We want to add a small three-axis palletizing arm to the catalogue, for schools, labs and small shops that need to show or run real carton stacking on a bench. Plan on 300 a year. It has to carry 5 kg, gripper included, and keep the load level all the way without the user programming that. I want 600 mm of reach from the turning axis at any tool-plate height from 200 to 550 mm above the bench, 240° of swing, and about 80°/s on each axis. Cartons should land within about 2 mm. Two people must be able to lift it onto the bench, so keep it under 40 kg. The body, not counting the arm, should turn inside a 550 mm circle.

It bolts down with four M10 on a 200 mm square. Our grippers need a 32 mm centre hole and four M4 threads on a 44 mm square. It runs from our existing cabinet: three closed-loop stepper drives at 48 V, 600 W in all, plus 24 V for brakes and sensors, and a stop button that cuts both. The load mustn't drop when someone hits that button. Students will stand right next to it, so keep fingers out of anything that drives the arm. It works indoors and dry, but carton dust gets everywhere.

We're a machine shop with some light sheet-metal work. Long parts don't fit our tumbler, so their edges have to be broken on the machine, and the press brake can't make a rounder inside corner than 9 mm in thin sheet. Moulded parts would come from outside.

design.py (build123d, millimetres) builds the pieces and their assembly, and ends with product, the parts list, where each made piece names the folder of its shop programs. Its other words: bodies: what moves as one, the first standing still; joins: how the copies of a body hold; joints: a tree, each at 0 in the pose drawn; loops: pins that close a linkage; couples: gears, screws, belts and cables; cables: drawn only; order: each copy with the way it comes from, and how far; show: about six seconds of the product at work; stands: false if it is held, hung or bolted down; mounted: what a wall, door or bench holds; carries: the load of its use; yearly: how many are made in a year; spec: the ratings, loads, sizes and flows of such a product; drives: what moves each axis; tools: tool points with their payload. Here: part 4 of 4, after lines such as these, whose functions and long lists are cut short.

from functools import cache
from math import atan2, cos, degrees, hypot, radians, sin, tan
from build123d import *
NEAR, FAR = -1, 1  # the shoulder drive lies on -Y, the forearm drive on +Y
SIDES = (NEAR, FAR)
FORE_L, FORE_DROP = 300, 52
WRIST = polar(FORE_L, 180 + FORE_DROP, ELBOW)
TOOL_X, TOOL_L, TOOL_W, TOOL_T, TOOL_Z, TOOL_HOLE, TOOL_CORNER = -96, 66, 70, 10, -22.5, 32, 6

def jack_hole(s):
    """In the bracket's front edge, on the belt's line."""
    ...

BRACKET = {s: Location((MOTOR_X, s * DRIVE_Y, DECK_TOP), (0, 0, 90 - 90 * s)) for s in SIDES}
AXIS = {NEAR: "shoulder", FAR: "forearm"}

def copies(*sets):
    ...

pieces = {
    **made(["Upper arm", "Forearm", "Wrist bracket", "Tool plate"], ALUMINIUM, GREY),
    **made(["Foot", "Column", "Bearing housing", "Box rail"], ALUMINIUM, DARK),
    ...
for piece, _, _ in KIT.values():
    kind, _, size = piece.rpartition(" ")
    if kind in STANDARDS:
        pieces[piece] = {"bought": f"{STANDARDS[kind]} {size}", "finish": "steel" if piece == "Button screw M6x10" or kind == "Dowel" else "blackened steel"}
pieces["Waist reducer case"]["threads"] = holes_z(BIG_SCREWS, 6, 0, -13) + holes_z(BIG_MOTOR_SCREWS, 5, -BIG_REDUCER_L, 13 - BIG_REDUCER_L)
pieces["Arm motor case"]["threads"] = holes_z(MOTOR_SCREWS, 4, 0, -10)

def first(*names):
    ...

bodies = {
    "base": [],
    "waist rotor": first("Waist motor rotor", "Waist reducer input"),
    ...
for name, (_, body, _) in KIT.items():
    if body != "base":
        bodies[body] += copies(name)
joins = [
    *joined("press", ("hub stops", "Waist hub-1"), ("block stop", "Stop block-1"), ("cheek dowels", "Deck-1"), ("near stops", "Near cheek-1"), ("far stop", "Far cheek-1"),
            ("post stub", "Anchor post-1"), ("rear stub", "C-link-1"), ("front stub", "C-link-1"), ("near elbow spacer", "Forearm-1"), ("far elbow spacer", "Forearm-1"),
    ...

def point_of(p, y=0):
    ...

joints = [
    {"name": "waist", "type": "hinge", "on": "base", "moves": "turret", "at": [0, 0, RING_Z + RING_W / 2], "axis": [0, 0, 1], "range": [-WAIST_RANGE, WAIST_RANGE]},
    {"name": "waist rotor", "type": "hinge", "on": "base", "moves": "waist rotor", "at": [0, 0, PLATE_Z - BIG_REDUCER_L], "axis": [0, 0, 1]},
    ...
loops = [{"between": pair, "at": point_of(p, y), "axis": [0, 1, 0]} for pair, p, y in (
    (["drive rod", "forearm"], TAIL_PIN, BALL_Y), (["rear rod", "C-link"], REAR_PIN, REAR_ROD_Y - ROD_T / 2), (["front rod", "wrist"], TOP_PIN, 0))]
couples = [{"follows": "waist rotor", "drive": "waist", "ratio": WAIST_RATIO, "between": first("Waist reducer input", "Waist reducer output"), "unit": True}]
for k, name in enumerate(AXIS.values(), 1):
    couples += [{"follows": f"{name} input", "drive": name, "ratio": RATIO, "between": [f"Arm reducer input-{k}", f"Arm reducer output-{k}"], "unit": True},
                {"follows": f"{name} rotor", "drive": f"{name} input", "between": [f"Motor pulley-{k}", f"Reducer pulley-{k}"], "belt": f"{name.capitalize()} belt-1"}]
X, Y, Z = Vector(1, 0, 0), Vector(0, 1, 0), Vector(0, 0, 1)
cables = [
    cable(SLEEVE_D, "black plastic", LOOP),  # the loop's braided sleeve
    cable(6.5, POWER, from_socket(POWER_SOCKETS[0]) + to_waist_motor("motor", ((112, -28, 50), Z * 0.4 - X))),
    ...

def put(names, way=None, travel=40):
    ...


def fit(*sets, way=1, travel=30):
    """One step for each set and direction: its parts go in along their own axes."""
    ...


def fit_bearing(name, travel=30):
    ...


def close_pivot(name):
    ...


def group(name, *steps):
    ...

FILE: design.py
def fit_reducer(s):
    name, k = AXIS[s], SIDES.index(s) + 1
    return [put([f"Arm reducer {part}-{k}" for part in ("case", "input", "output")], Y * s, 50), *fit(name + " reducer screws", travel=100), *fit(name + " set screw")]


def motor_group(s, bracket):
    name, k = AXIS[s], SIDES.index(s) + 1
    return [group(name + " jack", put(copies(name + " jack")), *fit(name + " jack nut", way=-1, travel=20)),
            group(name + " motor", put(bracket), put([f"Arm motor case-{k}", f"Arm motor rotor-{k}"], Y * -s, 50), *fit(name + " motor screws"),
                  put(f"@{name} jack", Plane(BRACKET[s] * jack_hole(s)).z_dir, 20))]


def close_side(s, side):
    """The belt is laid on slack; the jack bolt draws it to 110 N, and its nut and the bracket's bolts are tightened before the cover goes on."""
    name, k = AXIS[s], SIDES.index(s) + 1
    return [put(f"Reducer pulley-{k}", Y * s), *fit(name + " large set screws"), put(f"Motor pulley-{k}", Y * s), *fit(name + " small set screws"),
            {**put(name.capitalize() + " belt"), "in_place": "wound"},
            group(side + " cover", put(side + " turret cover"), put(side + " belt cover", Y * s)), put(f"@{side} cover", Y * s, 210), *fit(name + " cover screws")]


ALONG_FORE = Vector(-cos(radians(FORE_DROP)), 0, -sin(radians(FORE_DROP)))
order = [
    group("foot", put("Foot"), put("Cable drum", Z), *fit("base tie", "base tie screw")),
    group("column", put("Column"), put("@foot", -Z, 150), *fit("foot screws"), put("Waist flag", -X), *fit("flag screws"),
          put("Box rail-1", X), put("Box rail-2", X), *fit("rail screws")),
    put("@column"),
    group("carrier", put("Board carrier"), *fit("carrier nuts", travel=10), *fit("standoffs", way=-1, travel=12), put("Interface board", X), *fit("board screws")),
    group("box", put("Box shell"), *fit("shell nuts", travel=10), put("@carrier", -Z, 130), *fit("carrier screws")),
    put("@box", Z, 170), *fit("flap screws"),
    group("waist drive", put(["Waist reducer case", "Waist reducer input", "Waist reducer output"]), put(["Waist motor case", "Waist motor rotor"], -Z), *fit("waist motor screws"),
          put("Reducer plate", Z, 50), *fit("waist reducer screws"), put("Stop block", Z), *fit("block stop", "block screws", "block buffer")),
    group("cable arm", put("Cable arm"), *fit("arm tie", "arm tie screw")),
    group("hub", put("Waist hub"), put(["Waist bearing inner ring", "Waist bearing outer ring"], -Z), put("Inner clamp ring", -Z), *fit("inner clamp screws", "hub stops"),
          put("Waist coupling", -Z), *fit("coupling screws"), put("@cable arm", -Z), *fit("cable arm screws")),
    group("waist", put("Bearing housing"), put("@hub", -Z, 50), put("Outer clamp ring", -Z, 80), *fit("outer clamp screws", travel=40), put("@waist drive", -Z, 80),
          *fit("plate screws"), *fit("coupling set screw", travel=90)),
    put("@waist", Z, 295), *fit("housing screws"),
    group("deck", put("Deck"), put("Waist sensor", -Z), *fit("sensor screws", "cheek dowels", "turret lug", "turret earth screw")),
    put("@deck", Z), *fit("deck screws"),
    group("drive rod", put("Drive rod"), fit_bearing("crank bearing"), fit_bearing("tail bearing")),
    group("crank arm", put("Crank"), put("Crank pin", Y)),
    group("crank", put("Crank shaft"), *fit("crank dowel"), put("@crank arm", -Y, 75), *fit("crank screws"), *fit("axle buffer", travel=60),
          fit_bearing("mouth bearing", 45), fit_bearing("end bearing"), fit_bearing("tine bearing")),
    group("near shaft", put("Shoulder shaft"), *fit("tine dowel")),
    group("post", put("Cross plate"), put("Anchor post", -X), *fit("post screws", "post stub", "turret tie", "turret tie screw")),
    group("near cheek", put("Near cheek"), *fit("near stops", way=-1), *fit("near buffers")),
    group("far cheek", put("Far cheek"), *fit("far stop", way=-1, travel=55), *fit("far buffer")),
    group("shoulder", put("Upper arm"), put("@crank", [Y * -25, X * 90]), put("Home vane", X, 80), put("@near shaft", -Y, 80), *fit("tine screws"),
          put("@drive rod", [Y * -10, Z * 60]), *close_pivot("crank"), put("Shoulder spacer", Y),
          put("@near cheek", -Y, 60), fit_bearing("shoulder cheek bearing"), put("@far cheek", Y, 60), fit_bearing("forearm cheek bearing"),
          put("@post", X, 60), *fit("shoulder cross screws", "forearm cross screws")),
    put("@shoulder", Z), *fit("cheek bolts", "sole bolts", "shoulder sensor", "shoulder sensor nut", "forearm sensor", "forearm sensor nut", travel=45),
    *fit_reducer(NEAR), *fit_reducer(FAR),
    *motor_group(NEAR, "Low motor bracket"), put("@shoulder motor", X, 80),
    *motor_group(FAR, "High motor bracket"), put("@forearm motor", Y, 170), *fit("bracket bolts"),
    group("C-link", put("C-link"), fit_bearing("link bearing 1"), fit_bearing("link bearing 0"), *fit("front stub", "rear stub")),
    group("forearm", put("Forearm"), *fit("near elbow spacer", "far elbow spacer", way=-1, travel=35), put(copies("elbow buffer"), [Y * -22, Z * 45])),
    fit_bearing("near elbow bearing"), put("@forearm", ALONG_FORE, 120), put("@C-link", Z - X * 0.4, 80), put("Elbow pin", -Y, 95),
    put("Tail pin", -Y, 75), *close_pivot("tail"), *close_pivot("near elbow"), fit_bearing("far elbow bearing"), *close_pivot("far elbow"),
    put("Rear rod", -Y), fit_bearing("post bearing"), *close_pivot("post"), fit_bearing("rear bearing"), *close_pivot("rear"),
    group("front rod", put("Front rod"), put("Top spacer", -Y)), put("@front rod", Y), fit_bearing("front bearing"), *close_pivot("front"),
    group("wrist", put("Wrist bracket"), put("Tool plate", -X), *fit("tongue screws"), fit_bearing("near top bearing")),
    fit_bearing("near wrist bearing"), put("@wrist", ALONG_FORE, 80), put("Wrist pin", -Y, 70), put("Top pin", -Y, 55),
    fit_bearing("far wrist bearing"), fit_bearing("far top bearing"), *[step for name in ("near wrist", "far wrist", "near top", "far top") for step in close_pivot(name)],
    group("panel", put("Socket panel"), *fit("motor sockets", "encoder sockets", "signal socket", "large socket nuts", "small socket nuts", "base lug", "base earth screw", "earth nut")),
    put("@panel", X, 80), *fit("panel screws"),
    group("lid", put("Box lid"), *fit("light pipes", "pipe retainers", travel=50)), put("@lid", X, 50), *fit("lid screws"),
    *close_side(NEAR, "Near"), *close_side(FAR, "Far"),
]

product = {
    "name": "Three-axis palletizing arm",
    "yearly": 300,
    "pieces": pieces,
    "bodies": bodies,
    "joins": joins,
    "joints": joints,
    "loops": loops,
    "couples": couples,
    # waist: 1.7 N m at 600 rpm x 40 x 0.94, and 3 N m at rest; its brake stops the loaded turret within 6 degrees
    # arm axes: 1.6 N m at 600 rpm x 40 x 0.9, held to the reducer's rating
    "drives": [{"joint": "waist", "by": first("Waist motor case", "Waist motor rotor"), "rated": 60, "peak": 110, "speed": 90, "brake": True},
               *[{"joint": name, "by": [f"Arm motor case-{k}", f"Arm motor rotor-{k}"], "rated": 44, "peak": 80, "speed": 90, "brake": True} for k, name in enumerate(AXIS.values(), 1)]],
    "tools": [{"on": "Tool plate-1", "at": point_of((WRIST[0] + TOOL_X, WRIST[1] + TOOL_Z)), "payload_kg": 5}],
    "carries": [{"on": ["Tool plate-1"], "newtons": 49}],
    "cables": cables,
    "order": order,
    "show": [{"move": {"waist": -35, "shoulder": -24, "forearm": -8}, "seconds": 1.0},
             {"move": {"waist": -35, "shoulder": 25, "forearm": 45}, "seconds": 1.1},
             {"move": {"waist": 70, "shoulder": 25, "forearm": 45}, "seconds": 1.9},
             {"move": {"waist": 70, "shoulder": -20, "forearm": 5}, "seconds": 1.1},
             {"move": {"waist": 0, "shoulder": 0, "forearm": 0}, "seconds": 1.3}],
    "stands": False,
    "mounted": ["Foot-1"],
    "spec": {"grams": 33000, "volts": 48, "watts": 600},
}
